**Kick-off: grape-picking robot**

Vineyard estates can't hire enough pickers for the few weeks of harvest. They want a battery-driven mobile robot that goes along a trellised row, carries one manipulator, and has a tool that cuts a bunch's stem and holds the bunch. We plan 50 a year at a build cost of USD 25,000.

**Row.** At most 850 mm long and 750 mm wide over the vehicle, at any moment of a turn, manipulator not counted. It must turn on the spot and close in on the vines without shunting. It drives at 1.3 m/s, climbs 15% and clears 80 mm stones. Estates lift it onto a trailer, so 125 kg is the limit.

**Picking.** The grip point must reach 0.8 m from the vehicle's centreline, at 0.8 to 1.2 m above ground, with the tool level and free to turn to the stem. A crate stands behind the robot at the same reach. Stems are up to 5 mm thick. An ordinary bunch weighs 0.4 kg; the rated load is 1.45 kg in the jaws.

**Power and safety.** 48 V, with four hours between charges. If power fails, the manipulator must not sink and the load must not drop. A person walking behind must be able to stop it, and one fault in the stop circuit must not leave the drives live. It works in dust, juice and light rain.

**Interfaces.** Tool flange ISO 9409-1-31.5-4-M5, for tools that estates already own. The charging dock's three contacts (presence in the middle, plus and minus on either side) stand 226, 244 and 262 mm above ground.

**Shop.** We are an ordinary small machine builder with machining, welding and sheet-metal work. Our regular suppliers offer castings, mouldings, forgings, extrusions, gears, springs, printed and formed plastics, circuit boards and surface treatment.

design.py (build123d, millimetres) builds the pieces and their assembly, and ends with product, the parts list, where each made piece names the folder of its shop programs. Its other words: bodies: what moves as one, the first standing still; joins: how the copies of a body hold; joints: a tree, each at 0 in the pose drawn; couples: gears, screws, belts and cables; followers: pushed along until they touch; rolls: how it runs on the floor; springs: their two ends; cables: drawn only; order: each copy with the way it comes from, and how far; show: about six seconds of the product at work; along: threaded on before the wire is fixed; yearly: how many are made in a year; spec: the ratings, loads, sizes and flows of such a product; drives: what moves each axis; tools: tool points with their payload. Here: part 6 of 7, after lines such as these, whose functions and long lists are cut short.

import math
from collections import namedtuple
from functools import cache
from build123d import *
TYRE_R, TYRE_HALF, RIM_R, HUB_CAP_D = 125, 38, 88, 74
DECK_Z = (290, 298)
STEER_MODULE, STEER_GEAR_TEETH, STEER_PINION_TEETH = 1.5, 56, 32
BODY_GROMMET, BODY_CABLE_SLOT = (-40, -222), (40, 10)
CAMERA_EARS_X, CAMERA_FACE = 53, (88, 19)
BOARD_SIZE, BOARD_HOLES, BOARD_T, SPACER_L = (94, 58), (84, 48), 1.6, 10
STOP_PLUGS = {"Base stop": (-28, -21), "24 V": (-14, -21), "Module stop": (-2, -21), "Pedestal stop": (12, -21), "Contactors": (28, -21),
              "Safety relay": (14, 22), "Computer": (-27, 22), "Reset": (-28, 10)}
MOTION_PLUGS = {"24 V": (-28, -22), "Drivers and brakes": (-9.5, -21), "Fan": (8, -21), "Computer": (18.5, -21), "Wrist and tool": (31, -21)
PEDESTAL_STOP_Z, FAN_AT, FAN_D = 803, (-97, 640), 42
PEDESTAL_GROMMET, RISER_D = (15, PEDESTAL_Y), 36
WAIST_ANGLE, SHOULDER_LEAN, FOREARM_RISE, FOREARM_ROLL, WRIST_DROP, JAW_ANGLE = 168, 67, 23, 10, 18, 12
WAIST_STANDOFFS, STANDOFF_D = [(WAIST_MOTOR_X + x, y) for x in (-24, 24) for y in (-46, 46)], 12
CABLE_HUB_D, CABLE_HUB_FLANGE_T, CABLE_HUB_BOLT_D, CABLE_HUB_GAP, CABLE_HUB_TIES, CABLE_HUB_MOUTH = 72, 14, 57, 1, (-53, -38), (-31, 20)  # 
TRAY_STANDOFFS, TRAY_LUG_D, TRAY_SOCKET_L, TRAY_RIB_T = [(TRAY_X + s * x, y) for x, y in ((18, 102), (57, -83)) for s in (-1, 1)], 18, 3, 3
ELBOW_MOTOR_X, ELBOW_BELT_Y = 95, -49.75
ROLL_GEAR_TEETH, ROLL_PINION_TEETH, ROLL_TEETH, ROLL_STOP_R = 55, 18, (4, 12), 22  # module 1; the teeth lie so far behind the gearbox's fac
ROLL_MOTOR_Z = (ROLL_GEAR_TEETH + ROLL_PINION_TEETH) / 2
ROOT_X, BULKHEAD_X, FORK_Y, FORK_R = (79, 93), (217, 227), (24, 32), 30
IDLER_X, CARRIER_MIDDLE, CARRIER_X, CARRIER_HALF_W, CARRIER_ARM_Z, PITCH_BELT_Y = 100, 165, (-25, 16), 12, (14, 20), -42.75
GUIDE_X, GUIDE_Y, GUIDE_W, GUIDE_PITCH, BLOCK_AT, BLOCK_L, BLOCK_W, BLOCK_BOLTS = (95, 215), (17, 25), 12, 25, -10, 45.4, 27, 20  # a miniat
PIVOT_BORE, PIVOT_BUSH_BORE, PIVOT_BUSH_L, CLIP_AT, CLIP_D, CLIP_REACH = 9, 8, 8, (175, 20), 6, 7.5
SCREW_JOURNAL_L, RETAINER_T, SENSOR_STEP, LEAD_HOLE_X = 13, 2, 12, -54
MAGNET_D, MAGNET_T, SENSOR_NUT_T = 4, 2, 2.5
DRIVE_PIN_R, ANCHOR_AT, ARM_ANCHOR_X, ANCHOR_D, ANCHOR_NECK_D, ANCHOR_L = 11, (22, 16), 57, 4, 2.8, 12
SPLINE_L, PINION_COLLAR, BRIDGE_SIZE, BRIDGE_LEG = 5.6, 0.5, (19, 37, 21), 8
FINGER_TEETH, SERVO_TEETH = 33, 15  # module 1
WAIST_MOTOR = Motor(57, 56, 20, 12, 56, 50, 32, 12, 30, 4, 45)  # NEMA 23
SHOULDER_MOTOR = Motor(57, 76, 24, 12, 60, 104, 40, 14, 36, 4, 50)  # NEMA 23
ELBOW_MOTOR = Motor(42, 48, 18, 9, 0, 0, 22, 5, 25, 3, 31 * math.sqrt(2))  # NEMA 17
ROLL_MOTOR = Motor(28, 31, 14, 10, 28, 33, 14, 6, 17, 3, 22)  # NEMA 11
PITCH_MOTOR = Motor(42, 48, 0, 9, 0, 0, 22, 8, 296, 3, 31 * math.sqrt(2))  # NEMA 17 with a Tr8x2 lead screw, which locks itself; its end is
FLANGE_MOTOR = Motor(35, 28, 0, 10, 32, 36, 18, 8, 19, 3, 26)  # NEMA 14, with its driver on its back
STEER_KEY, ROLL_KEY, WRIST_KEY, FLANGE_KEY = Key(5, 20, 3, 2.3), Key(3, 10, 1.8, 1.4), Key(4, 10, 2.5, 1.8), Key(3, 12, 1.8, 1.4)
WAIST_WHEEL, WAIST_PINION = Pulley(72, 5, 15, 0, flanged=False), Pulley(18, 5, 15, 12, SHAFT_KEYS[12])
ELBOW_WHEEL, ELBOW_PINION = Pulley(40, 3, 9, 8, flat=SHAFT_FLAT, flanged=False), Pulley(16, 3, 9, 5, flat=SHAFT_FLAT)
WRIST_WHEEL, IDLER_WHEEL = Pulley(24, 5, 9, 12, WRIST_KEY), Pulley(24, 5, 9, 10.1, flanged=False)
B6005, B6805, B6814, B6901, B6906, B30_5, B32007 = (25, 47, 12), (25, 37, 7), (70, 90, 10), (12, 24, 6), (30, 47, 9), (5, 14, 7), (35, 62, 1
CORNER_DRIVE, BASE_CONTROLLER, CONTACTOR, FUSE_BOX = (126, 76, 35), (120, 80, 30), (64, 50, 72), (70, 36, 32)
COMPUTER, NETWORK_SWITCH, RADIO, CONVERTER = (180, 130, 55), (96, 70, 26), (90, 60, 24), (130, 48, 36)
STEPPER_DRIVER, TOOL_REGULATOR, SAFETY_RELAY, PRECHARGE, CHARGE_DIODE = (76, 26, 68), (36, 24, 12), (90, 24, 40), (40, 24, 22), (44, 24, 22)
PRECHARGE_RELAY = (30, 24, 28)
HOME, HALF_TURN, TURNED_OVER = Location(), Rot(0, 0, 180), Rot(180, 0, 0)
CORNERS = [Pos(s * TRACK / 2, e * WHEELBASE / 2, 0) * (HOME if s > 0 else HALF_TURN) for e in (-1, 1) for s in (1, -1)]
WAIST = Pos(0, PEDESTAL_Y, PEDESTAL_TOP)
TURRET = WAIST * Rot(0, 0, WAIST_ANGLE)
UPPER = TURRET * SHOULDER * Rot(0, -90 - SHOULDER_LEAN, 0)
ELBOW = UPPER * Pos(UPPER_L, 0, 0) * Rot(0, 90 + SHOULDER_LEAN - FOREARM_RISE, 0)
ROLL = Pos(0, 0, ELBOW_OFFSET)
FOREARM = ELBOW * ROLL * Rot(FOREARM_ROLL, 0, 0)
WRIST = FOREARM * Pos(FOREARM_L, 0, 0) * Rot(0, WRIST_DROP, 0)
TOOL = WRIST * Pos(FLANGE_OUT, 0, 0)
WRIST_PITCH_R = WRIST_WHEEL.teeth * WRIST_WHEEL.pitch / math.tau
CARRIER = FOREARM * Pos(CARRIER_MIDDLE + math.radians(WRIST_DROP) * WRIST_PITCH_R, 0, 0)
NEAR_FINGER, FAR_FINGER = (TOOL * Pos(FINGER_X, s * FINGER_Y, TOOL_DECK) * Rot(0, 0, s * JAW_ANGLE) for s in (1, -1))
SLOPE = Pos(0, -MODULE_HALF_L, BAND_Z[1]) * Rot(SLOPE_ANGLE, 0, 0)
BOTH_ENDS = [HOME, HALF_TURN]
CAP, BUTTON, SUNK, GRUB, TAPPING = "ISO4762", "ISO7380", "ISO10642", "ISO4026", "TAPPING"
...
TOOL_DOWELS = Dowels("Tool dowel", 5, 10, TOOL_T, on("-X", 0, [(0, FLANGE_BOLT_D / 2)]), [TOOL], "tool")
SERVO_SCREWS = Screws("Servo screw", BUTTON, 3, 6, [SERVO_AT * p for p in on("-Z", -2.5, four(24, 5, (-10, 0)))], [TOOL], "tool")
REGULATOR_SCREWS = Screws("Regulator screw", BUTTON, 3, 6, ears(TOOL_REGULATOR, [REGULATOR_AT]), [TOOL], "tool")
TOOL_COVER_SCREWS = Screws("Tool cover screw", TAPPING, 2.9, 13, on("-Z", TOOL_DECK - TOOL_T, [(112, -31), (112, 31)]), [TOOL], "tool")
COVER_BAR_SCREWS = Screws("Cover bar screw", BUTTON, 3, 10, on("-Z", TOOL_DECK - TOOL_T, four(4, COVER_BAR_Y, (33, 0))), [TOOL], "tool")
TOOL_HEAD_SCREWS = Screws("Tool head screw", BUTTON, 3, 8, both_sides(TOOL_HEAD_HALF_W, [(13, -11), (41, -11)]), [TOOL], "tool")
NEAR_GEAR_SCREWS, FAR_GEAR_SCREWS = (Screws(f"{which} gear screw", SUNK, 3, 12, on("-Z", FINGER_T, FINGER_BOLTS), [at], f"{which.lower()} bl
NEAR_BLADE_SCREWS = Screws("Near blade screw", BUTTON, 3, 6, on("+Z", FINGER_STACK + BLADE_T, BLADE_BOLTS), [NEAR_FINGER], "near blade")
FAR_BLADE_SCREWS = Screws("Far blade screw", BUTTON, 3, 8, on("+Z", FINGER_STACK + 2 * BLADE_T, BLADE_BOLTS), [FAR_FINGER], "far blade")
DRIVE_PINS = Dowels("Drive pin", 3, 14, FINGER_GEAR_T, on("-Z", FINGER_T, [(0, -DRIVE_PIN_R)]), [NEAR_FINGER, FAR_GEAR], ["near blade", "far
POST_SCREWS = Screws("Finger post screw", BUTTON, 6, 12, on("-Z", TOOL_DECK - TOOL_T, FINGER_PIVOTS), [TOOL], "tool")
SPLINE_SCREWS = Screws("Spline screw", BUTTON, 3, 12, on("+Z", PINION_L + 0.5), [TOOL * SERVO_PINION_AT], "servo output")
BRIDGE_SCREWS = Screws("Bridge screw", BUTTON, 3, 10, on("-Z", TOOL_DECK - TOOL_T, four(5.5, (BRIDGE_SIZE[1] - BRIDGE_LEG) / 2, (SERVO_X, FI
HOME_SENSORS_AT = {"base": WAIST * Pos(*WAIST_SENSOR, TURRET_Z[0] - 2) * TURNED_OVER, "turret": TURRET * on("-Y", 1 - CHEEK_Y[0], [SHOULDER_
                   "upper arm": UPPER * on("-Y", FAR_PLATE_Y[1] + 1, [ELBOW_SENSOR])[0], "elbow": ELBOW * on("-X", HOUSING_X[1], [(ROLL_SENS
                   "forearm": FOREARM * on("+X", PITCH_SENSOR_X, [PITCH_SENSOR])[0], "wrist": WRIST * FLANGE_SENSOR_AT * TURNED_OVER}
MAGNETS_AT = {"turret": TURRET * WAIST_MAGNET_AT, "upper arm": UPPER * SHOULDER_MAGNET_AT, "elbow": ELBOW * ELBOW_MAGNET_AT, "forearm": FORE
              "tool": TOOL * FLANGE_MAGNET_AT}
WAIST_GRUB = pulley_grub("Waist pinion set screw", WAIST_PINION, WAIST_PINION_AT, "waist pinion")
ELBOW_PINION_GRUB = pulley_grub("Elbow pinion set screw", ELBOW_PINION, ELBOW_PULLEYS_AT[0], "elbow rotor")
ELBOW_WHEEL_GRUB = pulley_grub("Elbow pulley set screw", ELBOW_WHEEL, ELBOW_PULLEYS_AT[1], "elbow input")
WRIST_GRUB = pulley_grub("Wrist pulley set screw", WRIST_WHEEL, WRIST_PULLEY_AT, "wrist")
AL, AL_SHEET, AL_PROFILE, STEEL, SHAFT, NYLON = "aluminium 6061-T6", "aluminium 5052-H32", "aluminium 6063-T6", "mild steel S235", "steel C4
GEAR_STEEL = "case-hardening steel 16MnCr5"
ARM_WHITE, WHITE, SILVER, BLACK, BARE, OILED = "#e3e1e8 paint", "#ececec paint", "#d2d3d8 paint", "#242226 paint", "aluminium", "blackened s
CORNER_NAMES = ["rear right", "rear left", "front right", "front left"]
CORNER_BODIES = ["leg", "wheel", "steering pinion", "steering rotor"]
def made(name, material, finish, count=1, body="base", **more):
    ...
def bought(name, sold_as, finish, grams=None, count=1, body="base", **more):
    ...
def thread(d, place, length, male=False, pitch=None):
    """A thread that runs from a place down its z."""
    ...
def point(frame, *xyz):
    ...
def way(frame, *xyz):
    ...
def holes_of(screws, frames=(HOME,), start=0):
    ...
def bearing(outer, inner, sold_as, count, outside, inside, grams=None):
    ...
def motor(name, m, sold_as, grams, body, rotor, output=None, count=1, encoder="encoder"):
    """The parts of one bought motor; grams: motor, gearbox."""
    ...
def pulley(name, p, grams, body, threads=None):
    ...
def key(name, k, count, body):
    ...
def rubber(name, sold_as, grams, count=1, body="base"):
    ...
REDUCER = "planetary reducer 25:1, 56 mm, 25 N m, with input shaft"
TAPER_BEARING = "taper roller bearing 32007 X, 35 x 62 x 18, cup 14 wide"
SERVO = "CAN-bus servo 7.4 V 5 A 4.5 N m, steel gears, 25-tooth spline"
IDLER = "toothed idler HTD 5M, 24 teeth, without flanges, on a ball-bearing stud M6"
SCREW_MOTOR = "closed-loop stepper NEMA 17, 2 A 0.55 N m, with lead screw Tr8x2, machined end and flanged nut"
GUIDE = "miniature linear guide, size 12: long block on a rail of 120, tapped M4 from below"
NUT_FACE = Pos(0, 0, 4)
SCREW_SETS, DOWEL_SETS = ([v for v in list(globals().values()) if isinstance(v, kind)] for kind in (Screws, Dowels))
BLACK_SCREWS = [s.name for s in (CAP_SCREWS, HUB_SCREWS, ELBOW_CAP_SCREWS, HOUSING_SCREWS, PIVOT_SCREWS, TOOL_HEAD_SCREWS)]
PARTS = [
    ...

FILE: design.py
    bought("Bumper plug", "ribbed plug for 20 x 20 tube", "black plastic", 3, 4, material="LDPE"),
    bought("Computer", "fanless computer 12 V 40 W", "#303034 paint", 1300), bought("Network switch", "Ethernet switch 12 V 3 W", "#2a4a7a paint", 220),
    bought("Radio", "wireless router 12 V 5 W", BLACK, 180), bought("Arm converter", "DC converter 48 V to 24 V 10 A", BARE, 420),
    bought("Logic converter", "DC converter 48 V to 12 V 10 A and 24 V 2 A", BARE, 380),
    bought("Safety relay", "two-channel safety relay 24 V, with cross-short detection, monitored reset and feedback loop", "#e0c020 plastic", 190),
    bought("Board spacer", "hexagon spacer M3 x 10", "brass", 2, 8, threads=[thread(3, Pos(0, 0, SPACER_L), SPACER_L)]),
    bought("Display", "touch display 7 inch, 12 V 4 W, with bonding tape", "#34343c plastic", 220), bought("Speaker", "sealed speaker 38 mm, 3 W", "#55565c plastic", 25, 4),
    bought("Sonar", "ultrasonic transducer 14 mm, 12 V", "#4a4a4e plastic", 5, 12),
    bought("Depth camera", "depth camera, USB 5 V 2 W", "#202024 paint", 75, 2, threads=[thread(3, Pos(s * CAMERA_EARS_X, 0, 0), 8) for s in (-1, 1)]),
    bought("Scanner", "laser scanner 12 V 8 W, Ethernet", "#28303c paint", 800, threads=[thread(4, at, 10) for at in on("-Z", 0, [(-28, 0), (28, 0)])]),

    made("Foot plate", AL, WHITE), made("Column", AL, BARE, 4), made("Top plate", AL, WHITE), made("Motion board", "FR4", "green"), made("Camera hood", NYLON, "#dcdce0 paint"),
    *(made(f"{which} skin", AL_SHEET, "#dcdce0 paint") for which in ("Rear", "Front", "Path", "Vine")),
    bought("Stepper driver", "closed-loop stepper driver 24 to 60 V, 4 A, CAN", BLACK, 170, len(DRIVERS_AT)), rubber("Riser grommet", "grommet for a 40 hole in 13", 6),
    bought("Fan", "panel fan 24 V 1.5 W with grille", "black plastic", 30, threads=[thread(FAN_D, HOME, 12, True, 1.5)]),
    bought("Fan nut", "panel nut M42x1.5", "black plastic", 4, threads=[thread(FAN_D, NUT_FACE, 4, pitch=1.5)]),
    bought("Terminal strip", "terminal strip, 12 poles, 30 A, with a 5 A fuse in each outlet", "#8a8c90 plastic", 70, threads=[thread(3, at, 8) for at in on("-Z", 0, [(-TERMINAL_EARS_X, 0), (TERMINAL_EARS_X, 0)])]),

    made("Waist housing", AL, BARE), made("Waist standoff", AL, BARE, len(WAIST_STANDOFFS + TRAY_STANDOFFS)), made("Waist bracket", AL, BARE), made("Waist spindle", SHAFT, OILED, 1, "turret"),
    bought("Waist bearing cup", TAPER_BEARING, "steel", 60, 2), bought("Waist bearing cone", TAPER_BEARING, "steel", 160, 2, "turret"),
    made("Waist shim", "stainless steel 304", "stainless steel", 1, "turret"), bought("Waist dowel", f"ISO2338 4x{WAIST_DOWEL_L}", "steel", None, 2, "turret"),
    bought("Waist seal", "V-ring seal V-50A", "black rubber", 5, 1, "turret", material="rubber NBR"),
    pulley("Waist pulley", WAIST_WHEEL, 330, "turret", holes_of(some_of(WAIST_WHEEL_SCREWS, WRAP_SHARE), start=CABLE_HUB_FLANGE_T)), pulley("Waist pinion", WAIST_PINION, 25, "waist pinion"),
    bought("Waist belt", "timing belt HTD 415-5M-15", "black rubber", 24, material="rubber CR"),
    *motor("Waist", WAIST_MOTOR, "closed-loop stepper NEMA 23, 3 A 1.2 N m, with power-off brake and planetary gearbox 10:1", (720, 600), "base", "waist rotor", "waist pinion"),
    bought("Home sensor", "Hall sensor M5, 24 V", "stainless steel", 2.5, 6, list(HOME_SENSORS_AT), threads=[thread(5, Pos(0, 0, 19), 19, True)]),
    bought("Sensor nut", "ISO4035 M5", "stainless steel", None, 7, [*HOME_SENSORS_AT, "elbow"]), bought("Home magnet", f"MAGNET {MAGNET_D}x{MAGNET_T}", "nickel", None, 6, list(MAGNETS_AT)),

    *(made(name, AL, ARM_WHITE, 1, "turret") for name in ("Turret plate", "Near cheek", "Far cheek", "Shoulder cap")),
    made("Trunnion", AL, BARE, 1, "turret"), made("Shoulder cover", NYLON, ARM_WHITE, 1, "turret"), rubber("Cheek bush", "rubber cable bush 12 x 16", 1, 1, "turret"),
    rubber("Waist gland", "slit multi-cable grommet for a 25 hole, five cables of 4 to 6, IP65", 5, 1, "turret"),
    *motor("Shoulder", SHOULDER_MOTOR, "closed-loop stepper NEMA 23, 4 A 2 N m, with power-off brake and planetary gearbox 50:1", (1050, 1250), "turret", "shoulder rotor", "upper arm"),
    *bearing("Near shoulder outer ring", "Near shoulder inner ring", "ball bearing 6906, 30 x 47 x 9", 1, "turret", "upper arm", 48),
    *bearing("Far shoulder outer ring", "Far shoulder inner ring", "ball bearing 6814, 70 x 90 x 10", 1, "upper arm", "turret", 135),

    *(made(name, AL, ARM_WHITE, 1, "upper arm") for name in ("Near plate", "Far plate", "Top web", "Bottom web")), made("Elbow cap", AL_SHEET, ARM_WHITE, 1, "upper arm"),
    *(made(name, NYLON, ARM_WHITE, 1, "upper arm") for name in ("Shoulder guard", "Belt cover", "Trunnion cover")), made("Joint hub", SHAFT, OILED, 2, "upper arm"),
    *motor("Elbow", ELBOW_MOTOR, "closed-loop stepper NEMA 17, 2 A 0.59 N m, with power-off brake", (380,), "upper arm", "elbow rotor"),
    bought("Cable comb", "self-adhesive clip for three cables of 4 to 5", "black plastic", 1.5, 1, "upper arm", material="PA6"),
    pulley("Elbow pinion", ELBOW_PINION, 5, "elbow rotor"), pulley("Elbow pulley", ELBOW_WHEEL, 32, "elbow input"),
    bought("Elbow belt", "timing belt HTD 495-3M-9", "black rubber", 11, 1, "upper arm", material="rubber CR"),

    made("Elbow body", AL, ARM_WHITE, 1, "elbow"), made("Roll spacer", AL, BARE, 1, "elbow"), made("Roll bracket", AL, BARE, 1, "elbow"),
    made("Elbow cover", NYLON, ARM_WHITE, 1, "elbow"), made("Front cap", NYLON, ARM_WHITE, 1, "elbow"),
    bought("Elbow reducer", REDUCER, "steel", 330, 1, "elbow"), bought("Elbow output", REDUCER, "steel", 190, 1, "upper arm"), bought("Elbow input", REDUCER, "steel", 30, 1, "elbow input"),
    *bearing("Near elbow outer ring", "Near elbow inner ring", "ball bearing 6906, 30 x 47 x 9", 1, "elbow", "upper arm", 48),
    *bearing("Far elbow outer ring", "Far elbow inner ring", "ball bearing 6906, 30 x 47 x 9", 1, "upper arm", "elbow", 48),
    *bearing("Roll bearing outer", "Roll bearing inner", "BEARING 6805", 2, "elbow", "forearm"),
    *motor("Roll", ROLL_MOTOR, "closed-loop stepper NEMA 11, 1.5 A 0.09 N m, with power-off brake 0.06 N m and planetary gearbox 50:1", (120, 110), "elbow", "roll rotor", "roll pinion"),
    made("Roll pinion", "alloy steel 42CrMo4", OILED, 1, "roll pinion"), made("Pinion support", AL, BARE, 1, "elbow"),
    *bearing("Pinion bearing outer", "Pinion bearing inner", "BEARING 6800", 1, "elbow", "roll pinion"),

    made("Roll shaft", SHAFT, OILED, 1, "forearm", threads=[thread(25, on("-X", ROLL_NUT_X - 8)[0], 8, True, 1.5)]),
    made("Roll gear", SHAFT, OILED, 1, "forearm"), made("Roll sleeve", SHAFT, "steel", 1, "forearm"), made("Belt clamp", "stainless steel 304", "stainless steel", 1, "carrier"),
    *(made(name, AL, BARE, 1, "forearm") for name in ("Pitch mount", "Forearm root", "Bulkhead", "Near fork", "Far fork")),
    made("Near cover", NYLON, ARM_WHITE, 1, "forearm"), made("Far cover", NYLON, ARM_WHITE, 1, "forearm"), made("Carrier", AL, BARE, 1, "carrier"),
    bought("Roll nut", "locknut KM5 M25x1.5", "steel", 25, 1, "forearm", threads=[thread(25, Pos(0, 0, 7), 7, pitch=1.5)]),
    key("Roll key", ROLL_KEY, 1, "forearm"), *motor("Pitch", PITCH_MOTOR, SCREW_MOTOR, (370,), "forearm", "pitch screw"),
    bought("Guide rail", GUIDE, "steel", 78, 1, "forearm", threads=holes_of(GUIDE_SCREWS, start=FORK_Y[1] - GUIDE_Y[1])),
    *bearing("Screw bearing outer", "Screw bearing inner", "sealed double-row angular contact ball bearing 30/5, 5 x 14 x 7", 1, "forearm", "pitch screw", 6),
    bought("Pivot bush", f"nylon cable bush {PIVOT_BUSH_BORE} x {PIVOT_BORE} x {PIVOT_BUSH_L}", "black plastic", 0.13, 1, "wrist", material="PA6"),
    made("Bearing retainer", "stainless steel 304", "stainless steel", 1, "forearm"), bought("Cable clip", "P-clip for a cable of 4", "black plastic", 0.5, 1, "forearm", material="PA6"),
    bought("Screw locknut", "collared bearing locknut M5x0.5", "steel", 2, 1, "pitch screw", threads=[thread(B30_5[0], Pos(0, 0, RETAINER_T + 3.5), RETAINER_T + 3.5, pitch=0.5)]),
    rubber("Bulkhead bush", "rubber cable bush 7 x 10", 0.5, 1, "forearm"), bought("Guard tube", "stainless tube 10 x 0.5, cut to 153", "stainless steel", 18, 1, "forearm"),
    bought("Guide block", GUIDE, "steel", 54, 1, "carrier", threads=[thread(3, at * Pos(0, 0, 3 - CARRIER_SCREWS.length), 3.5) for at in CARRIER_SCREWS.places]),
    bought("Lead nut", SCREW_MOTOR, "brass", 14, 1, "carrier", threads=[thread(8, on("-X", CARRIER_X[0] - 3.5)[0], 14.5, pitch=2)]),
    bought("Idler", IDLER, BARE, 28, 1, "idler"), bought("Idler stud", IDLER, "steel", 12, 1, "forearm", threads=[thread(6, Pos(0, 0, 25), 14.25, True)]),
    bought("Idler nut", "ISO4032 M6", "zinc steel", None, 1, "forearm"),
    bought("Wrist belt", "timing belt HTD 510-5M-9, steel cord", "black rubber", 20, 1, "forearm", material="rubber CR"),

    made("Wrist body", AL, ARM_WHITE, 1, "wrist"), *(made(name, "aluminium 7075-T6", BARE, 1, "wrist") for name in ("Wrist pivot", "Hollow pivot")), pulley("Wrist pulley", WRIST_WHEEL, 30, "wrist"),
    *bearing("Wrist bearing outer", "Wrist bearing inner", "BEARING 6901", 2, "forearm", "wrist"), key("Wrist key", WRIST_KEY, 1, "wrist"),
    *motor("Flange", FLANGE_MOTOR, "closed-loop stepper NEMA 14, 24 V 1 A 0.125 N m, with built-on CAN driver, two sensor inputs and planetary gearbox 20:1", (140, 140), "wrist", "flange rotor", "tool"),
    made("Flange housing", AL, BARE, 1, "wrist"), *bearing("Flange bearing outer", "Flange bearing inner", "sealed crossed roller bearing 20 x 36 x 8", 1, "wrist", "tool", 40),
    bought("Flange circlip", "circlip DIN 471 20 x 1.2", OILED, 1.3, 1, "tool", material="spring steel"),

    made("Tool flange", AL, BARE, 1, "tool"), made("Tool bracket", AL_SHEET, ARM_WHITE, 1, "tool"), made("Tool cover", NYLON, ARM_WHITE, 1, "tool"),
    made("Tool spigot", AL, BARE, 1, "tool"), made("Cover bar", AL, BARE, 2, "tool"), made("Jaw spring", "spring steel", "zinc steel", 2, ["near finger", "far finger"]),
    made("Pinion bridge", AL, BARE, 1, "tool"), *bearing("Bridge bearing outer", "Bridge bearing inner", "sealed ball bearing 6700, 10 x 15 x 4", 1, "tool", "servo output", 2),
    made("Servo pinion", GEAR_STEEL, OILED, 1, "servo output"), made("Finger post", "stainless steel 303", "stainless steel", 2, "tool"), made("Blade shim", "stainless steel 304", "stainless steel", 1, "far blade"),
    *(made(name, material, finish, 2, ["near blade", "far blade"]) for name, material, finish in (
        ("Finger gear", GEAR_STEEL, OILED), ("Blade arm", "stainless steel 304", "stainless steel"), ("Blade", "stainless steel 420", "stainless steel"))),
    made("Finger", AL, BARE, 2, ["near finger", "far finger"]), made("Jaw pad", "rubber EPDM", "#d8d8d8 rubber", 2, ["near finger", "far finger"]),
    bought("Spring anchor", f"grooved pin with neck DIN 1469 {ANCHOR_D}x{ANCHOR_L}", "steel", 1, 4, ["near finger", "near blade", "far finger", "far blade"], material="steel"),
    bought("Tool socket", "M8 socket with plug and boot, 4 poles, keyed", "black plastic", 4, 1, "tool", threads=[thread(8, HOME, 8, True, 0.75)]),
    bought("Tool regulator", "DC converter 24 V to 7.4 V 5 A, with CAN passed through", BLACK, 20, 1, "tool"),
    bought("Servo", SERVO, "#b01424 paint", 68, 1, "tool"), bought("Servo spline", SERVO, "steel", 4, 1, "servo output", threads=[thread(3, Pos(0, 0, SPLINE_L), 7.5)]),
    bought("Spline washer", "ISO7089 M3", "stainless steel", None, 1, "servo output"),

    made("Cable hub", NYLON, "#3c3c40 plastic", 1, "turret"), made("Cable tray", NYLON, "#3c3c40 plastic"),

    *(bought(s.name, f"{s.kind} {'M' * (s.kind != TAPPING)}{s.d}x{s.length}", OILED if s.name in BLACK_SCREWS else "stainless steel", None, len(s.places) * len(s.frames), s.body) for s in SCREW_SETS),
    *(bought(s.name, f"{s.kind} {s.d}x{s.length}", "steel", None, len(s.places) * len(s.frames), s.body) for s in DOWEL_SETS),
]
COUNT = {p.name: p.count for p in PARTS}


def copies(*names, share=(0, 1)):
    """All copies of these pieces, or one of several equal shares of them; a name with a number is one copy."""
    k, of = share
    return [c for n in names for c in ([f"{n}-{i + 1}" for i in range(k * COUNT[n] // of, (k + 1) * COUNT[n] // of)] if n in COUNT else [n])]


BODIES = {"base": []}
for part in PARTS:
    for i, copy in enumerate(copies(part.name)):
        body = part.body[i] if isinstance(part.body, list) else f"{CORNER_NAMES[4 * i // part.count]} {part.body}" if part.body in CORNER_BODIES else part.body
        BODIES.setdefault(body, []).append(copy)


def join(how, *pairs):
    """Joins each copy of the first piece to its own copy of the second."""
    return [[c, copies(b)[i * len(copies(b)) // len(copies(a))], how] for a, b in pairs for i, c in enumerate(copies(a))]


SONAR_SHELLS = ["Rear band-1"] * 4 + ["Pod skin-1"] * 2 + ["Front band-1"] * 4 + ["Pod skin-2"] * 2
JOINS = join(
    "press", ("Kingpin bearing outer", "Steering housing"), ("Waist bearing cup", "Waist housing"), ("Near shoulder outer ring", "Near cheek"), ("Near shoulder inner ring", "Joint hub-1"),
    ("Far shoulder outer ring", "Far plate"), ("Far shoulder inner ring", "Trunnion"), ("Near elbow outer ring", "Elbow body"), ("Near elbow inner ring", "Joint hub-2"), ("Far elbow outer ring", "Far plate"),
    ("Roll bearing outer", "Elbow body"), ("Screw bearing outer", "Bulkhead"), ("Wrist bearing outer-1", "Near fork"), ("Wrist bearing outer-2", "Far fork"),
    ("Pinion bearing outer", "Pinion support"), ("Pinion bearing inner", "Roll pinion"), ("Flange bearing outer", "Flange housing"), ("Flange bearing inner", "Tool flange"),
    ("Waist dowel", "Waist spindle"), ("Bumper plug", "Bumper"), ("Tool spigot", "Tool bracket"), *zip(copies("Spring anchor"), ("Finger-1", "Blade arm-1", "Finger-2", "Blade arm-2")),
    ("Bridge bearing outer", "Pinion bridge"), ("Bridge bearing inner", "Servo pinion"),
    ("Steering stop pin", "Steering gear"), ("Yoke dowel", "Yoke"), ("Axle block dowel", "Axle block"), ("Waist stop pin", "Top plate"), ("Turret stop pin", "Turret plate"), ("Cheek dowel", "Turret plate"),
    ("Top web dowel", "Top web"), ("Bottom web dowel", "Bottom web"), ("Roll stop pin", "Roll gear"), ("Root dowel", "Forearm root"), ("Bulkhead dowel", "Bulkhead"), ("Flange stop pin", "Flange housing"),
    ("Tool dowel", "Tool bracket"), ("Drive pin", "Finger gear"), ("Pivot bush", "Hollow pivot"),
) + join(  # these inner rings are a push fit, so that they can be set or drawn off by hand
    "press", ("Kingpin bearing inner", "Kingpin"), ("Waist bearing cone", "Waist spindle"), ("Far elbow inner ring", "Elbow reducer"), ("Roll bearing inner", "Roll shaft"),
    ("Screw bearing inner", "Pitch rotor"), ("Wrist bearing inner-1", "Hollow pivot"), ("Wrist bearing inner-2", "Wrist pivot"),
) + join(  # rubber, stretched on or squeezed in
    "press", ("Kingpin seal", "Kingpin"), ("Waist seal", "Waist spindle"), ("Waist gland", "Turret plate"), ("Cheek bush", "Far cheek"), ("Bulkhead bush", "Bulkhead"),
) + join(  # self-clinching: the sheet flows into a groove in each shank
    "press", ("Strip stud", "Charging strip"), ("Charger nut", "Charger bracket"), ("Shell nut", "Shell bracket"), ("Side panel nut", "Panel bracket"), ("Nose nut", "Chin"), ("Side nut", "Module side"),
) + join(
    "glue", ("Encoder ring", "Steering gear"), ("Side panel", "Panel bracket"), ("Corner lamp", "Side panel"), ("Left pod guard", "Module side"), ("Right pod guard", "Module side"),
    ("Left pod guard", "Pod skin"), ("Right pod guard", "Pod skin"),
    ("Belly edge seal", "Belly side"), ("Belly end seal", "Belly box"), ("Belly spacer", "Belly box"), ("Dock lamp", "Rear shell"), ("Cable comb", "Near plate"),
    ("Panel seal", "Side panel"), ("Roof seal", "Centre strip"), ("Camera hood", "Vine skin"), ("Guard tube", "Forearm root"),
    ("Display", "Rear console"), ("Jaw pad", "Finger"), ("Wheel ring", "Hub rotor"), *zip(copies("Sonar"), SONAR_SHELLS), *zip(copies("Speaker"), ["Rear console"] * 2 + ["Front console"] * 2),
    ("Shell bracket-1", "Rear shell"), ("Shell bracket-2", "Rear shell"), ("Shell bracket-3", "Front shell"), ("Shell bracket-4", "Front shell"),
    *zip(copies("Home magnet"), ("Turret plate", "Belt cover", "Elbow body", "Near cover", "Carrier", "Tool flange")),
) + join(  # on a key or a flat, and set with a medium retaining compound against backlash
    "glue", ("Shoulder output", "Joint hub-1"), ("Elbow output", "Joint hub-2"), ("Roll output", "Roll pinion"), ("Flange output", "Tool flange"),
) + join("crimp", ("Rivet nut", "Bumper")) + join("snap", ("Flange circlip", "Tool flange")) + join("weld", ("Belly side", "Belly box"), ("Shelf", "Chin"), ("Shelf-1", "Rear band"), ("Shelf-2", "Front band"))

# ---------------------------------------------------------------- motion

JOINTS, COUPLES, DRIVES = [], [], []
X, Y, Z = (1, 0, 0), (0, 1, 0), (0, 0, 1)


def joint(name, on_body, moves, frame, axis, travel=None, kind="hinge"):
    JOINTS.append({"name": name, "type": kind, "on": on_body, "moves": moves, "at": point(frame), "axis": way(frame, *axis), **({"range": travel} if travel else {})})


def follower(body, on_body, frame, axis, leader, between, **how):
    """A shaft or wheel that turns with another joint."""
    joint(body, on_body, body, frame, axis)
    COUPLES.append({"follows": body, "drive": leader, "between": copies(*between), **how})


def drive(name, by, rated, peak, speed, brake=False):
    """rated: at working speed, or what the belt or gearbox bears for good; peak: from rest, within the driver's current limit."""
    DRIVES.append({"joint": name, "by": copies(*by), "rated": rated, "peak": peak, "speed": speed, "brake": brake})


for n, (corner, at) in enumerate(zip(CORNER_NAMES, CORNERS), 1):
    joint(f"{corner} steering", "base", f"{corner} leg", at * Pos(0, 0, DECK_Z[1]), Z, [-100, 100])
    joint(f"{corner} wheel", f"{corner} leg", f"{corner} wheel", Pos(*point(at, 0, 0, TYRE_R)), X)
    follower(f"{corner} steering pinion", "base", at * STEER_MOTOR_AT, Z, f"{corner} steering", [f"Steering pinion-{n}", f"Steering gear-{n}"], ratio=-STEER_GEAR_TEETH / STEER_PINION_TEETH)
    follower(f"{corner} steering rotor", "base", at * STEER_MOTOR_AT, Z, f"{corner} steering pinion", [f"Steering rotor-{n}", f"Steering output-{n}"], ratio=30, unit=True)
    drive(f"{corner} steering", [f"Steering stator-{n}", f"Steering rotor-{n}"], 14, 30, 120)
    drive(f"{corner} wheel", [f"Hub stator-{n}", f"Hub rotor-{n}"], 10, 25, 690, True)


joint("waist", "base", "turret", WAIST, Z, [10 - WAIST_ANGLE, 350 - WAIST_ANGLE])
follower("waist pinion", "base", WAIST * WAIST_MOTOR_AT, Z, "waist", ["Waist pinion", "Waist pulley"], belt="Waist belt-1")
follower("waist rotor", "base", WAIST * WAIST_MOTOR_AT, Z, "waist pinion", ["Waist rotor", "Waist output"], ratio=10, unit=True)
drive("waist", ["Waist stator", "Waist rotor"], 25, 40, 60, True)

joint("shoulder", "turret", "upper arm", UPPER, Y, [SHOULDER_LEAN - 70, SHOULDER_LEAN + 90])
follower("shoulder rotor", "turret", UPPER, Y, "shoulder", ["Shoulder rotor", "Shoulder output"], ratio=50, unit=True)
drive("shoulder", ["Shoulder stator", "Shoulder rotor"], 50, 60, 60, True)

ELBOW_OPENING = 90 - SHOULDER_LEAN + FOREARM_RISE
joint("elbow", "upper arm", "elbow", ELBOW, Y, [ELBOW_OPENING - 170, ELBOW_OPENING - 30])
follower("elbow input", "upper arm", ELBOW, Y, "elbow", ["Elbow input", "Elbow reducer"], ratio=-24, unit=True)  # the output of the 25:1 reducer stands, and its housing turns
follower("elbow rotor", "upper arm", UPPER * Pos(ELBOW_MOTOR_X, 0, 0), Y, "elbow input", ["Elbow pinion", "Elbow pulley"], belt="Elbow belt-1")
drive("elbow", ["Elbow stator", "Elbow rotor"], 20, 25, 60, True)

joint("forearm roll", "elbow", "forearm", FOREARM, X, [-165 - FOREARM_ROLL, 165 - FOREARM_ROLL])
follower("roll pinion", "elbow", ELBOW * ROLL * Pos(0, 0, ROLL_MOTOR_Z), X, "forearm roll", ["Roll pinion", "Roll gear"], ratio=-ROLL_GEAR_TEETH / ROLL_PINION_TEETH)
follower("roll rotor", "elbow", ELBOW * ROLL * Pos(0, 0, ROLL_MOTOR_Z), X, "roll pinion", ["Roll rotor", "Roll output"], ratio=50, unit=True)
drive("forearm roll", ["Roll stator", "Roll rotor"], 5.5, 9, 75, True)  # the brake holds 9 N m at the joint

PITCH_RANGE, CARRIER_RATE = [-105 - WRIST_DROP, 105 - WRIST_DROP], math.radians(WRIST_PITCH_R)
joint("wrist pitch", "forearm", "wrist", WRIST, Y, PITCH_RANGE)
joint("carrier", "forearm", "carrier", CARRIER, X, [CARRIER_RATE * a for a in PITCH_RANGE], "slide")
COUPLES.append({"follows": "carrier", "drive": "wrist pitch", "ratio": CARRIER_RATE, "between": ["Carrier-1", "Wrist pulley-1"], "belt": "Wrist belt-1"})  # the carrier is no wheel: it grips the belt's straight run, and drives the wrist
follower("idler", "forearm", FOREARM * Pos(IDLER_X, 0, 0), Y, "wrist pitch", ["Idler", "Wrist pulley"], belt="Wrist belt-1")
follower("pitch screw", "forearm", FOREARM, X, "carrier", ["Pitch rotor", "Lead nut"], ratio=-360 / 2, unit=True)
drive("wrist pitch", ["Pitch stator", "Pitch rotor"], 6, 7.5, 90)  # the screw holds the wrist without power

joint("flange", "wrist", "tool", TOOL, X, [-155, 155])
follower("flange rotor", "wrist", TOOL, X, "flange", ["Flange rotor", "Flange output"], ratio=20, unit=True)
drive("flange", ["Flange stator", "Flange rotor"], 2, 2.2, 120)

JAW_RANGE = [-JAW_ANGLE, 22 - JAW_ANGLE]
joint("gripper", "tool", "near blade", NEAR_FINGER, Z, JAW_RANGE)
follower("far blade", "tool", FAR_FINGER, Z, "gripper", ["Finger gear-2", "Finger gear-1"], ratio=-1)
joint("near finger", "tool", "near finger", NEAR_FINGER, Z, JAW_RANGE)
joint("far finger", "tool", "far finger", FAR_FINGER, Z, [-a for a in JAW_RANGE[::-1]])
FOLLOWERS = [{"joint": "near finger", "between": ["Finger-1", "Drive pin-1"], "toward": -1}, {"joint": "far finger", "between": ["Finger-2", "Drive pin-2"], "toward": 1}]
SPRINGS = [{"copy": copy, "from": [f"{which} finger", point(at)], "to": [f"{which} blade", point(at, 0, 0, JAW_SPRING_L)]} for copy, which, at in zip(copies("Jaw spring"), ("near", "far"), JAW_SPRINGS_AT)]
follower("servo output", "tool", TOOL * SERVO_AT, Z, "gripper", ["Servo pinion", "Finger gear-1"], ratio=-FINGER_TEETH / SERVO_TEETH)
drive("gripper", ["Servo", "Servo spline"], 4, 9, 120)  # at most 150 N on a stem that lies against the heels; the pads take none of it

# ---------------------------------------------------------------- order of assembly

WAYS = {"+X": X, "+Y": Y, "+Z": Z, "-X": (-1, 0, 0), "-Y": (0, -1, 0), "-Z": (0, 0, -1)}


def put(face, travel, *names, frame=HOME, share=(0, 1)):
    return [{"put": copies(*names, share=share), "from": way(frame, *WAYS[face]), "travel": travel}]


def first(*names, share=(0, 1)):
    return [{"put": copies(*names, share=share)}]


def fasten(*sets, share=(0, 1)):
    """One step for the screws of a set that go in the same way."""
    steps = []
    for screws in sets:
        places, alike = dict(zip(copies(screws.name), seats(screws, screws.frames))), {}
        for copy in copies(screws.name, share=share):
            alike.setdefault(tuple(way(places[copy], *Z)), []).append(copy)
        steps += [{"put": names, "from": list(out), "travel": screws.length + 15} for out, names in alike.items()]
    return steps


def group(name, *steps):
    return [{"group": name, "steps": [step for some in steps for step in some]}]


def wound(belt):
    """A closed belt is looped over its flanged pulley, slid onto the plain one and tensioned in the slots"""
    return [{"put": copies(belt), "in_place": "wound"}]


def keyed(name, seat, out, lift=3.2, **share):
    """A key comes along its shaft and drops into its seat."""
    return [{"put": copies(name, **share), "path": [way(seat, 0, 0, lift), out]}]


def unit(name):
    """The parts of a bought motor."""
    return [p.name for p in PARTS if p.name.startswith(name) and p.entry.get("bought") == PIECES[f"{name} stator"]["bought"]]


def rings(name):
    return [p.name for p in PARTS if p.name.startswith(name) and p.name.endswith(("outer", "inner", "ring", "cup", "cone"))]

def steering_head(k):
    one, name, at = {"share": (k, 4)}, CORNER_NAMES[k], CORNERS[k]
    return [
        *group(f"{name} head", first("Steering housing", **one), put("-Z", 70, *rings("Kingpin bearing"), share=(2 * k + 1, 8)), put("-Z", 55, "Steering spacer", **one), put("-Z", 55, "Kingpin sleeve", **one),
               put("-Z", 20, *rings("Kingpin bearing"), share=(2 * k, 8))),
        *put("+Z", 20, f"@{name} head"), *fasten(HEAD_SCREWS, **one),
        *group(f"{name} motor", first("Gear plate", **one), put("-Z", 35, *unit("Steering"), **one), fasten(STEER_MOTOR_SCREWS, **one), put("+Z", 10, "Read head", **one), fasten(READ_HEAD_SCREWS, **one)),
        *put("+Z", 95, f"@{name} motor"), *fasten(GEAR_PLATE_SCREWS, STEER_STOP_SCREWS, **one), *put("-Z", 20, "Motor cup", **one), *fasten(CUP_SCREWS, **one),
        *group(f"{name} yoke", first("Yoke", **one), fasten(YOKE_DOWELS, **one)), *group(f"{name} block", first("Axle block", **one), fasten(AXLE_BLOCK_DOWELS, **one)),
        *group(f"{name} leg", first("Kingpin", **one), put("+Z", 115, "Kingpin seal", **one), put("-Z", 15, f"@{name} yoke"), fasten(YOKE_SCREWS, **one),
               put("-Y", 15, "Leg plate", frame=at, share=(2 * k, 8)), put("+Y", 60, f"@{name} block", frame=at), put("+Y", 15, "Leg plate", frame=at, share=(2 * k + 1, 8)), fasten(LEG_SCREWS, **one)),
        *put("-Z", 120, f"@{name} leg"), *keyed("Steering key", at * STEER_KEY_AT, [0, 0, 40], **one),
        *group(f"{name} gear", first("Steering gear", **one), put("-Z", 25, "Encoder ring", **one), fasten(STEER_STOP_PINS, **one)),
        *put("+Z", 45, f"@{name} gear"), *put("+Z", 15, "Kingpin nut", **one), *put("+Z", 30, "Steering pinion", **one), *fasten(PINION_GRUBS, **one),
    ]


def wheel(k):
    one, name = {"share": (k, 4), "frame": CORNERS[k]}, f"{CORNER_NAMES[k]} wheel"
    return [*group(name, first("Hub stator", "Hub rotor", "Tyre", share=(k, 4)), put("+X", 15, "Wheel ring", **one)), *put("+X", 180, f"@{name}", frame=CORNERS[k]),
            *put("-X", 15, "Axle nut", **one)]


def module_end(k):
    one, name, end = {"share": (k, 2)}, ("Rear", "Front")[k], BOTH_ENDS[k]
    sonars, slope = copies("Sonar", **one), end * SLOPE
    fittings = put("+Y", 35, "Depth camera-1", frame=end) + fasten(BAND_SCREWS, **one) if k else [
        *put("+Y", 20, "Button plate"), *fasten(BAND_SCREWS, **one), *put("-Y", 50, "Stop button-2"), *put("+Y", 45, "Stop button nut-2"),
        *(step for n, at in enumerate(CORNER_BUTTONS_AT, 2) for step in put("+Z", 30, f"Push button-{n - 1}", frame=at) + put("-Z", 25, f"Panel nut-{n + 1}", frame=at))]
    return [
        *group(f"{name} bumper", first("Bumper", **one), put("-Z", 15, "Rivet nut", **one), *(put("+Z", 20, "Bumper plug", frame=end * leg, share=(2 * k + i, 4)) for i, leg in enumerate(BUMPER_LEGS))),
        *put("+Z", 30, f"@{name} bumper"), *fasten(BUMPER_SCREWS, **one),
        *group(f"{name} console", first(f"{name} console"), put("+Z", 20, "Speaker", frame=slope, **one), [] if k else put("-Z", 15, "Display", frame=slope)),
        *group(f"{name} nose", first("Chin", **one), put("+Z", 10, "Nose nut", **one), put("+Y", 10, "Vent screen", frame=end, **one), fasten(VENT_SCREWS, **one),
               put("+Z", 10, "Shelf", **one), put("+Z", 15, f"{name} band"), put("-Y", 20, *sonars[:4], frame=end), fittings, put("+Z", 25, f"@{name} console", frame=slope), fasten(CONSOLE_SCREWS, **one)),
        *put("+Z", 150, f"@{name} nose"), *fasten(NOSE_SCREWS, **one),
        *group(f"pod {k + 1}", first("Pod skin", **one), put("+X", 20, *sonars[4:], frame=end), put("-Y", 200, "Left pod guard", frame=end, **one), put("+Y", 200, "Right pod guard", frame=end, **one)),
        *group(f"side {k + 1}", first("Module side", **one), put("+Z", 10, "Side nut", **one), put("+X", 20, f"@pod {k + 1}", frame=end)),
        *put("+X", 45, f"@side {k + 1}", frame=end), *fasten(POD_SCREWS, **one),
    ]


def side_panel(k):
    one = {"share": (k, 2)}
    return [*group(f"panel bracket {k + 1}", first("Panel bracket", **one), put("+Z", 10, "Side panel nut", **one)),
            *group(f"panel {k + 1}", first("Side panel", **one), *(put("+Z", 10, "Corner lamp", frame=LAMPS_AT[i], share=(i, 4)) for i in (2 * k, 2 * k + 1)),
                   put("-X", 25, f"@panel bracket {k + 1}", frame=BOTH_ENDS[k]), put("-X", 10, "Panel seal", frame=BOTH_ENDS[k], **one)),
            *put("+X", 45, f"@panel {k + 1}", frame=BOTH_ENDS[k]), *fasten(PANEL_SCREWS, **one)]


PIECES = {p.name: p.entry for p in PARTS}
BASE_ORDER = [
    *first("Deck"), *put("+Z", 20, "Deck grommet", "Charger grommet"), *(step for k in range(4) for step in steering_head(k)),
    *put("+Z", 110, "Body post"), *fasten(POST_FOOT_SCREWS), *put("+Z", 115, "Corner drive", "Base controller", "Charge diode"), *put("-Z", 200, "Contactor", "Precharge resistor", "Precharge relay", "Fuse box", "Drive fuse box"), *fasten(DECK_UNIT_SCREWS),
    *put("-Z", 200, "Battery bay"), *fasten(BAY_SCREWS), *put("+X", 490, "Battery"), *fasten(BATTERY_SCREWS), *put("+X", 35, "Battery door-1"), *put("-X", 35, "Battery door-2"), *fasten(DOOR_SCREWS),
    *group("strips", first("Charging strip"), put("-Y", 25, "Strip stud")),
    *group("charger", first("Charging block"), put("-Y", 25, "@strips"), put("+Y", 25, "Strip nut")),
    *group("charger bracket", first("Charger bracket"), put("+Y", 10, "Charger nut")), *put("-Z", 200, "@charger bracket"), *fasten(CHARGER_BRACKET_SCREWS), *put("-Y", 20, "@charger"), *fasten(CHARGER_SCREWS),
    *(step for k in range(4) for step in group(f"shell bracket {k + 1}", first("Shell bracket", share=(k, 4)), put("+Z", 10, "Shell nut", share=(k, 4)))),
    *group("rear shell", first("Rear shell"), put("+Y", 90, "@shell bracket 1"), put("+Y", 90, "@shell bracket 2"), put("+Z", 10, "Dock lamp", frame=DOCK_LAMP_AT), put("+Y", 90, "Window frame"), put("+Y", 85, "Connector panel"), fasten(WINDOW_SCREWS), put("-Y", 40, "Charging socket", "Service socket", "Status lamp", "Main switch"),
           put("+Y", 30, "Small panel nut-1", "Small panel nut-2"), put("+Y", 30, "Panel nut-1", "Panel nut-2"), put("+Y", 30, "Large panel nut"), put("+Z", 10, "Stop button seal"), put("+Z", 50, "Stop button-1"), put("-Z", 45, "Stop button nut-1")),
    *group("front shell", first("Front shell"), put("-Y", 90, "@shell bracket 3"), put("-Y", 90, "@shell bracket 4")),
    *put("-Y", 100, "@rear shell"), *put("+Y", 100, "@front shell"), *fasten(SHELL_SCREWS), *put("+Z", 25, "Top sheet"), *side_panel(0), *side_panel(1),
    *put("+Z", 15, "Body grommet"), *put("+Z", 25, "Top rail"), *fasten(RAIL_SCREWS),
    *group("belly box", first("Belly box"), put("+X", 10, "Belly side-1"), put("-X", 10, "Belly side-2"), put("+Z", 130, "Belly edge seal"), put("+Z", 15, "Belly end seal"), put("+Z", 15, "Belly spacer")),
    *(step for k in range(4) for step in wheel(k)), *put("-Z", 300, "@belly box"), *fasten(BELLY_SCREWS),
]
MODULE_ORDER = [
    *group("module", first("Module floor"), put("+Z", 20, "Floor grommet", "Module post"), fasten(MODULE_POST_SCREWS), put("+Z", 150, "Computer", "Network switch", "Radio", "Arm converter", "Logic converter", "Safety relay"),
           fasten(MODULE_UNIT_SCREWS), put("+Z", 150, "Board spacer", share=(0, 2)), fasten(STOP_SPACER_SCREWS), put("+Z", 150, "Stop board"), fasten(STOP_BOARD_SCREWS), module_end(0), module_end(1)),
    *put("+Z", 20, "@module"), *fasten(FLOOR_SCREWS), *put("+Z", 20, "Plank"), *fasten(PLANK_SCREWS),
    *group("scanner", first("Centre strip"), put("+X", 10, "Roof seal-1"), put("-X", 10, "Roof seal-2"), put("+Z", 20, "Scanner"), fasten(SCANNER_SCREWS)),
    *group("foot", first("Foot plate"), put("-Z", 85, "@scanner"), fasten(STRIP_SCREWS), put("+Z", 70, "Riser grommet", "Column"), fasten(COLUMN_FOOT_SCREWS), put("+Z", 230, "Stepper driver"), fasten(DRIVER_SCREWS)),
    *put("+Z", 30, "@foot"), *fasten(FOOT_SCREWS),
    *group("spindle", first("Waist spindle"), put("-Z", 20, "Waist dowel"), put("-Z", 65, "Waist bearing cone-2")),
    *group("waist housing", first("Waist housing"), put("-Z", 25, "Waist bearing cup-1"), put("+Z", 25, "Waist bearing cup-2"), put("+Z", 75, "@spindle"),
           put("-Z", 30, "Waist bearing cone-1")),  # the lower cone goes on with the spindle's head on the anvil
    *group("waist motor", first("Waist bracket"), put("-Z", 40, *unit("Waist")), fasten(WAIST_MOTOR_SCREWS), put("+Z", 30, "Waist pinion"), fasten(WAIST_GRUB)),
    *group("waist", first("Top plate"), fasten(WAIST_STOP_PINS), put("-Z", 30, "@waist housing"), fasten(WAIST_HOUSING_SCREWS), put("-Z", 80, "Home sensor-1"), put("-Z", 70, "Sensor nut-1"),
           put("-Z", 20, "Waist shim"), put("-Z", 20, "Waist pulley"),
           fasten(WAIST_WHEEL_SCREWS, share=DRIVE_SHARE), put("-Z", 90, "Waist standoff"), fasten(STANDOFF_TOP_SCREWS), put("-Z", 40, "@waist motor"), fasten(STANDOFF_FOOT_SCREWS, share=DRIVE_SHARE),
           wound("Waist belt"), put("-Z", 20, "Cable hub"), fasten(WAIST_WHEEL_SCREWS, share=WRAP_SHARE),
           put("-Z", 45, "Cable tray"), fasten(STANDOFF_FOOT_SCREWS, share=WRAP_SHARE)),  # the ribbon is tied to the hub and wound on it before the tray goes over it
    *put("+Z", 220, "@waist"), *fasten(COLUMN_TOP_SCREWS),
    *group("rear skin", first("Rear skin"), put("-Y", 50, "Stop button-3", "Fan"), put("+Y", 45, "Stop button nut-3", "Fan nut"), put("+Y", 50, "Terminal strip", "Board spacer-5", "Board spacer-6", "Board spacer-7", "Board spacer-8"),
           fasten(FACE_UNIT_SCREWS), put("+Y", 40, "Motion board"), fasten(MOTION_BOARD_SCREWS)),
    *group("hood", first("Camera hood"), put("-Z", 35, "Depth camera-2", frame=PEDESTAL_ENDS[1] * VINE_CAMERA_AT), fasten(VINE_CAMERA_SCREWS)),
    *group("vine skin", first("Vine skin"), put("+Z", 25, "@hood", frame=PEDESTAL_ENDS[1] * HOOD_AT)),
    {"put": ["@rear skin"], "path": [[0, -45, 0], [0, 0, 250]]}, {"put": ["Front skin-1"], "path": [[0, 5, 0], [0, 0, 250]]}, *fasten(FACE_SCREWS), *put("+X", 160, "Path skin"), *put("-X", 180, "@vine skin"), *fasten(FLANK_SCREWS),
]


def limb(frame):
    return lambda face, travel, *names, **more: put(face, travel, *names, frame=frame, **more)


turret, upper, elbow, forearm, wrist, tool = map(limb, (TURRET, UPPER, ELBOW, FOREARM, WRIST, TOOL))
ARM_ORDER = [
    *turret("+Z", 15, "Waist seal"), *group("turret plate", first("Turret plate"), turret("-Z", 10, "Home magnet-1"), fasten(TURRET_STOP_PINS, CHEEK_DOWELS)),
    *turret("+Z", 15, "@turret plate"), *fasten(SPINDLE_SCREWS), *turret("+Z", 15, "Waist gland"),
    *turret("-Y", 20, "Far cheek"), *fasten(FAR_CHEEK_SCREWS), *turret("-Y", 25, "Home sensor-2", "Cheek bush"), *turret("-Y", 15, "Sensor nut-2"),
    *group("shoulder motor", first("Trunnion"), turret("-Y", 150, *unit("Shoulder")), fasten(SHOULDER_MOTOR_SCREWS)),
    *turret("-Y", 145, "@shoulder motor"), *fasten(TRUNNION_SCREWS),
    *group("roll motor", first("Roll bracket"), elbow("+X", 25, *unit("Roll")), fasten(ROLL_MOTOR_SCREWS)),
    *group("roll gear", first("Roll gear"), fasten(ROLL_STOP_PINS)),
    *group("roll pinion", first("Pinion support"), elbow("+X", 20, *rings("Pinion bearing")), elbow("+X", 20, "Roll pinion")),
    *group("elbow", first("Elbow body"), elbow("-Y", 10, "Home magnet-3"), elbow("+Y", 25, *rings("Near elbow")), elbow("+Y", 25, "Joint hub-2"),  # a sleeve through the reducer's empty bore backs the inner ring
           elbow("-Y", 75, "Elbow reducer", "Elbow output", "Elbow input"), fasten(REDUCER_SCREWS),
           elbow("-X", 95, *rings("Roll bearing"), share=(1, 2)), elbow("-X", 85, "Roll spacer"), elbow("-X", 85, "Roll sleeve"),
           elbow("-X", 25, *rings("Roll bearing"), share=(0, 2)), elbow("-X", 100, "@roll motor"), fasten(ROLL_BRACKET_SCREWS)),
    *group("near plate", first("Near plate"), upper("-Y", 35, "Joint hub-1", "Cable comb"), fasten(HUB_SCREWS), upper("-Y", 30, "Shoulder guard"), fasten(GUARD_SCREWS)),
    *group("belt cover", first("Belt cover"), upper("-Y", 10, "Home magnet-2")),
    *group("top web", first("Top web"), fasten(TOP_WEB_DOWELS)), *group("bottom web", first("Bottom web"), fasten(BOTTOM_WEB_DOWELS)),
    *group("upper arm", first("Far plate"), upper("-Y", 15, *rings("Far shoulder")), upper("+Y", 15, *rings("Far elbow")), upper("-Y", 20, "Home sensor-3"), upper("-Y", 15, "Sensor nut-3"), upper("+Y", 30, *unit("Elbow")),
           fasten(ELBOW_MOTOR_SCREWS), upper("+Y", 80, "@top web"), upper("+Y", 80, "@bottom web"), fasten(FAR_WEB_SCREWS), upper("+Y", 105, "@elbow"), upper("-Y", 20, "Elbow pinion", "Elbow pulley"),
           fasten(ELBOW_PINION_GRUB, ELBOW_WHEEL_GRUB), wound("Elbow belt"), upper("+Y", 80, "@near plate"), fasten(NEAR_WEB_SCREWS), upper("+Y", 10, "Elbow cap"), fasten(ELBOW_CAP_SCREWS),
           upper("-Y", 20, "@belt cover"), upper("-Y", 20, "Trunnion cover"), fasten(BELT_COVER_SCREWS, TRUNNION_COVER_SCREWS)),
    *turret("+Y", 125, "@upper arm"), *group("near cheek", first("Near cheek"), turret("+Y", 20, *rings("Near shoulder"))),
    *turret("+Y", 20, "@near cheek"), *fasten(NEAR_CHEEK_SCREWS), *turret("+Y", 15, "Shoulder cap"), *fasten(CAP_SCREWS), *turret("-Y", 130, "Shoulder cover"), *fasten(SHOULDER_COVER_SCREWS),
    *group("front cap", first("Front cap"), elbow("+X", 25, "Home sensor-4"), elbow("-X", 20, "Sensor nut-4"), elbow("+X", 10, "Sensor nut-7")),
    *forearm("+X", 35, "@front cap"), *fasten(FRONT_CAP_SCREWS), *forearm("+X", 125, "Roll shaft"), *keyed("Roll key", FOREARM * ROLL_KEY_AT, way(FOREARM, -35, 0, 0), ROLL_KEY.seat + 0.2), *forearm("-X", 40, "@roll gear"),
    *forearm("-X", 25, "Roll nut"), *forearm("-X", 25, "@roll pinion"), *fasten(SUPPORT_SCREWS),
    *group("pitch motor", first(*unit("Pitch")), forearm("+X", 305, "Pitch mount"), fasten(PITCH_MOTOR_SCREWS)),
    *group("root", first("Forearm root"), fasten(ROOT_DOWELS), forearm("-X", 20, "Guard tube")),
    *forearm("-X", 295, "@pitch motor"), *forearm("+X", 305, "@root"), *fasten(ROOT_SCREWS),
    *group("carrier", first("Carrier"), forearm("+X", 10, "Home magnet-5"), forearm("-X", 20, "Lead nut"), fasten(NUT_SCREWS)),
    *group("bulkhead", first("Bulkhead"), fasten(BULKHEAD_DOWELS), forearm("+X", 25, *rings("Screw bearing"), "Home sensor-5", "Bulkhead bush"), forearm("-X", 15, "Sensor nut-5"),
           forearm("+X", 10, "Bearing retainer"), fasten(RETAINER_SCREWS)),
    *forearm("+X", 100, "@carrier"), *forearm("+X", 30, "@bulkhead"), *forearm("+X", 10, "Screw locknut"),
    *group("far fork", first("Far fork"), forearm("+Y", 15, *rings("Wrist bearing"), share=(1, 2))),
    *group("near fork", first("Near fork"), forearm("-Y", 15, *rings("Wrist bearing"), share=(0, 2)), forearm("-Y", 15, "Guide rail", "Guide block"), fasten(GUIDE_SCREWS),
           forearm("+Y", 10, "Cable clip"), fasten(CLIP_SCREWS)),
    *group("flange", first("Tool flange"), tool("-X", 10, "Home magnet-6")),
    *group("flange housing", first("Flange housing"), fasten(FLANGE_STOP_PINS), wrist("-X", 15, *rings("Flange bearing")), wrist("-X", 15, "Home sensor-6"), wrist("-X", 15, "Sensor nut-6"),
           wrist("+X", 20, "@flange"), wrist("-X", 10, "Flange circlip")),
    *group("wrist", first("Wrist body"), wrist("-X", 65, *unit("Flange")), fasten(FLANGE_MOTOR_SCREWS), wrist("+Y", 10, "Hollow pivot"), wrist("+Y", 15, "Pivot bush"), wrist("-Y", 10, "Wrist pivot"), fasten(PIVOT_SCREWS),
           wrist("+X", 30, "@flange housing"), fasten(FLANGE_HOUSING_SCREWS)),

    *forearm("+Y", 30, "@near fork"), *fasten(NEAR_FORK_SCREWS, CARRIER_SCREWS), *forearm("-Y", 70, "@wrist"), *forearm("-Y", 30, "@far fork"), *fasten(FAR_FORK_SCREWS, MOUNT_GRUBS),
    *keyed("Wrist key", WRIST * HALF_TURN * WRIST_KEY_AT, way(FOREARM, 0, -15, 0)), *forearm("-Y", 20, "Wrist pulley"), *fasten(WRIST_GRUB), *forearm("-Y", 30, "Idler", "Idler stud"),
    {"put": ["Idler nut-1"], "path": [way(FOREARM, 0, 7, 0), way(FOREARM, 0, 0, 50)]}, *wound("Wrist belt"), *forearm("-Y", 40, "Belt clamp"), *fasten(CLAMP_SCREWS),
    *group("near cover", first("Near cover"), forearm("-X", 10, "Home magnet-4")),
    *forearm("+Y", 50, "@near cover"), *forearm("-Y", 50, "Far cover"), *fasten(NEAR_COVER_SCREWS, FAR_COVER_SCREWS), *elbow("-X", 190, "Elbow cover"), *fasten(HOUSING_SCREWS),
    *group("near finger", first("Finger-1"), put("-Y", 10, "Jaw pad-1", frame=NEAR_FINGER), tool("+Z", 15, "Spring anchor-1")),
    *group("far finger", first("Finger-2"), put("+Y", 10, "Jaw pad-2", frame=FAR_FINGER), tool("+Z", 15, "Spring anchor-3")),
    *group("near blade", first("Finger gear-1"), fasten(DRIVE_PINS, share=(0, 2)), tool("+Z", 10, "Blade arm-1"), tool("-Z", 15, "Spring anchor-2"), tool("+Z", 10, "Blade-1"), fasten(NEAR_GEAR_SCREWS, NEAR_BLADE_SCREWS)),
    *group("far blade", first("Finger gear-2"), fasten(DRIVE_PINS, share=(1, 2)), tool("+Z", 10, "Blade arm-2"), tool("-Z", 15, "Spring anchor-4"), tool("+Z", 10, "Blade shim"), tool("+Z", 10, "Blade-2"), fasten(FAR_GEAR_SCREWS, FAR_BLADE_SCREWS)),
    *group("pinion bridge", first("Pinion bridge"), tool("-Z", 25, *rings("Bridge bearing")), tool("-Z", 25, "Servo pinion")),
    *group("gripper", first("Tool bracket"), tool("-X", 15, "Tool spigot"), fasten(TOOL_DOWELS), tool("-Z", 20, "Servo", "Servo spline"), fasten(SERVO_SCREWS), tool("+Z", 20, "Tool regulator", "Cover bar"),
           fasten(REGULATOR_SCREWS, COVER_BAR_SCREWS), *(tool("+Z", 25, name) for name in ("@near finger", "@far finger", "Jaw spring", "@near blade", "@far blade", "Finger post")), fasten(POST_SCREWS),
           tool("+Z", 25, "@pinion bridge"), fasten(BRIDGE_SCREWS), tool("+Z", 10, "Spline washer"), fasten(SPLINE_SCREWS)),
    *tool("+X", 15, "@gripper"), *fasten(TOOL_SCREWS),
    *group("tool cover", first("Tool cover"), tool("+Z", 15, "Tool socket"), tool("-Z", 65, "Small panel nut-3")), *tool("+Z", 65, "@tool cover"), *fasten(TOOL_COVER_SCREWS, TOOL_HEAD_SCREWS),
]

# ---------------------------------------------------------------- cables

CABLES = []
RED, GREY, SHEATH = "#b82020 rubber", "#d8d4c4 rubber", "black rubber"
ROBOT_CABLE = "torsion-rated high-flex robot cable, PUR sheath"
LAID_BEND = 3.2  # diameters


def via(body, frame, *places, bend=0):
    return [(body, Vector(*point(frame, *p)), bend) for p in places]


def base(*places):
    return via("base", HOME, *places)


def cable(d, *stretches, finish=SHEATH, **more):
    """A cable along these corners, each rounded to three diameters and a little more, or to its own wider bend, where there is room."""
    corners = [c for stretch in stretches for c in stretch]
    legs = [b - a for (_, a, _), (_, b, _) in zip(corners, corners[1:])]
    wants = [0, *(max(LAID_BEND * d, bend) * math.tan(math.radians(a.get_angle(b)) / 2) for a, b, (_, _, bend) in zip(legs, legs[1:], corners[1:])), 0]
    fits = [1, *(min(1, leg.length / (a + b + 1e-9)) for leg, a, b in zip(legs, wants, wants[1:])), 1]
    through = []
    for k, (body, p, _) in enumerate(corners):
        for s, leg in ((-1, legs[max(k - 1, 0)].normalized()), (1, legs[min(k, len(legs) - 1)].normalized())):
            q = p + leg * (s * wants[k] * min(fits[k], fits[k + 1]))
            if not through or (q - Vector(*through[-1][1])).length > 0.5:
                through.append([body, [round(v, 2) for v in q], [round(v, 4) for v in leg]])
    CABLES.append({"d": d, "finish": finish, **more, "through": through})


def plug(at, size, k, rise, shift=0, body="base"):
    """From one of a unit's three sockets straight out."""
    x, y = k * size[0] / 3.2 + shift, 6 - size[1] / 2
    return via(body, at, (x, y, size[2]), (x, y, size[2] + rise))


def back(at, depth, run):
    """From a panel fitting's terminals straight back."""
    return via("base", at, (0, 0, -depth), (0, 0, -depth - run))


def to(stretch):
    return stretch[::-1]


def coil(body, frame, r, y, start, end):
    """Corners of an arc about the frame's y, from x toward z."""
    count = math.ceil(abs(end - start) / 15)
    return via(body, frame, *((r * math.cos(t), y, r * math.sin(t)) for t in (math.radians(start + (end - start) * k / count) for k in range(count + 1))))


def terminal(at, plugs):
    """From one of a board's plugs straight out."""
    return lambda name, rise: via("base", at, *((*plugs[name], SPACER_L + BOARD_T + z) for z in (0, rise)))


def pole(k, rise):
    return via("base", TERMINALS_AT, (8 * k - 44, 0, 18), (8 * k - 44, 0, 18 + rise))


def socket_of(at, size):
    return lambda k, rise, shift=0: plug(at, size, k, rise, shift)


controller, precharge, charge_diode, first_contactor, second_contactor, fuse, drive_fuse, computer, network, radio, safety_relay, arm_supply, logic_supply = (socket_of(*u) for u in (
    (CONTROLLER_AT, BASE_CONTROLLER), (PRECHARGE_AT, PRECHARGE), (CHARGE_DIODE_AT, CHARGE_DIODE), *((at, CONTACTOR) for at in CONTACTORS_AT), *((at, FUSE_BOX) for at in FUSES_AT),
    (COMPUTER_AT, COMPUTER), (NETWORK_AT, NETWORK_SWITCH), (RADIO_AT, RADIO), (SAFETY_RELAY_AT, SAFETY_RELAY), *((at, CONVERTER) for at in CONVERTERS_AT)))
precharge_relay = socket_of(PRECHARGE_RELAY_AT, PRECHARGE_RELAY)
stop_board, motion_board = terminal(STOP_BOARD_AT, STOP_PLUGS), terminal(MOTION_BOARD_AT, MOTION_PLUGS)


def deck_hole(k, dx, dy, *heights):
    return base(*((DECK_CABLE_HOLES[k][0] + dx, DECK_CABLE_HOLES[k][1] + dy, z) for z in heights))


def grommet(dx, *heights):
    return base(*((BODY_GROMMET[0] + dx, BODY_GROMMET[1], z) for z in heights))


def riser(dx, dy, *heights):
    return base(*((PEDESTAL_GROMMET[0] + dx, PEDESTAL_GROMMET[1] + dy, z) for z in heights))
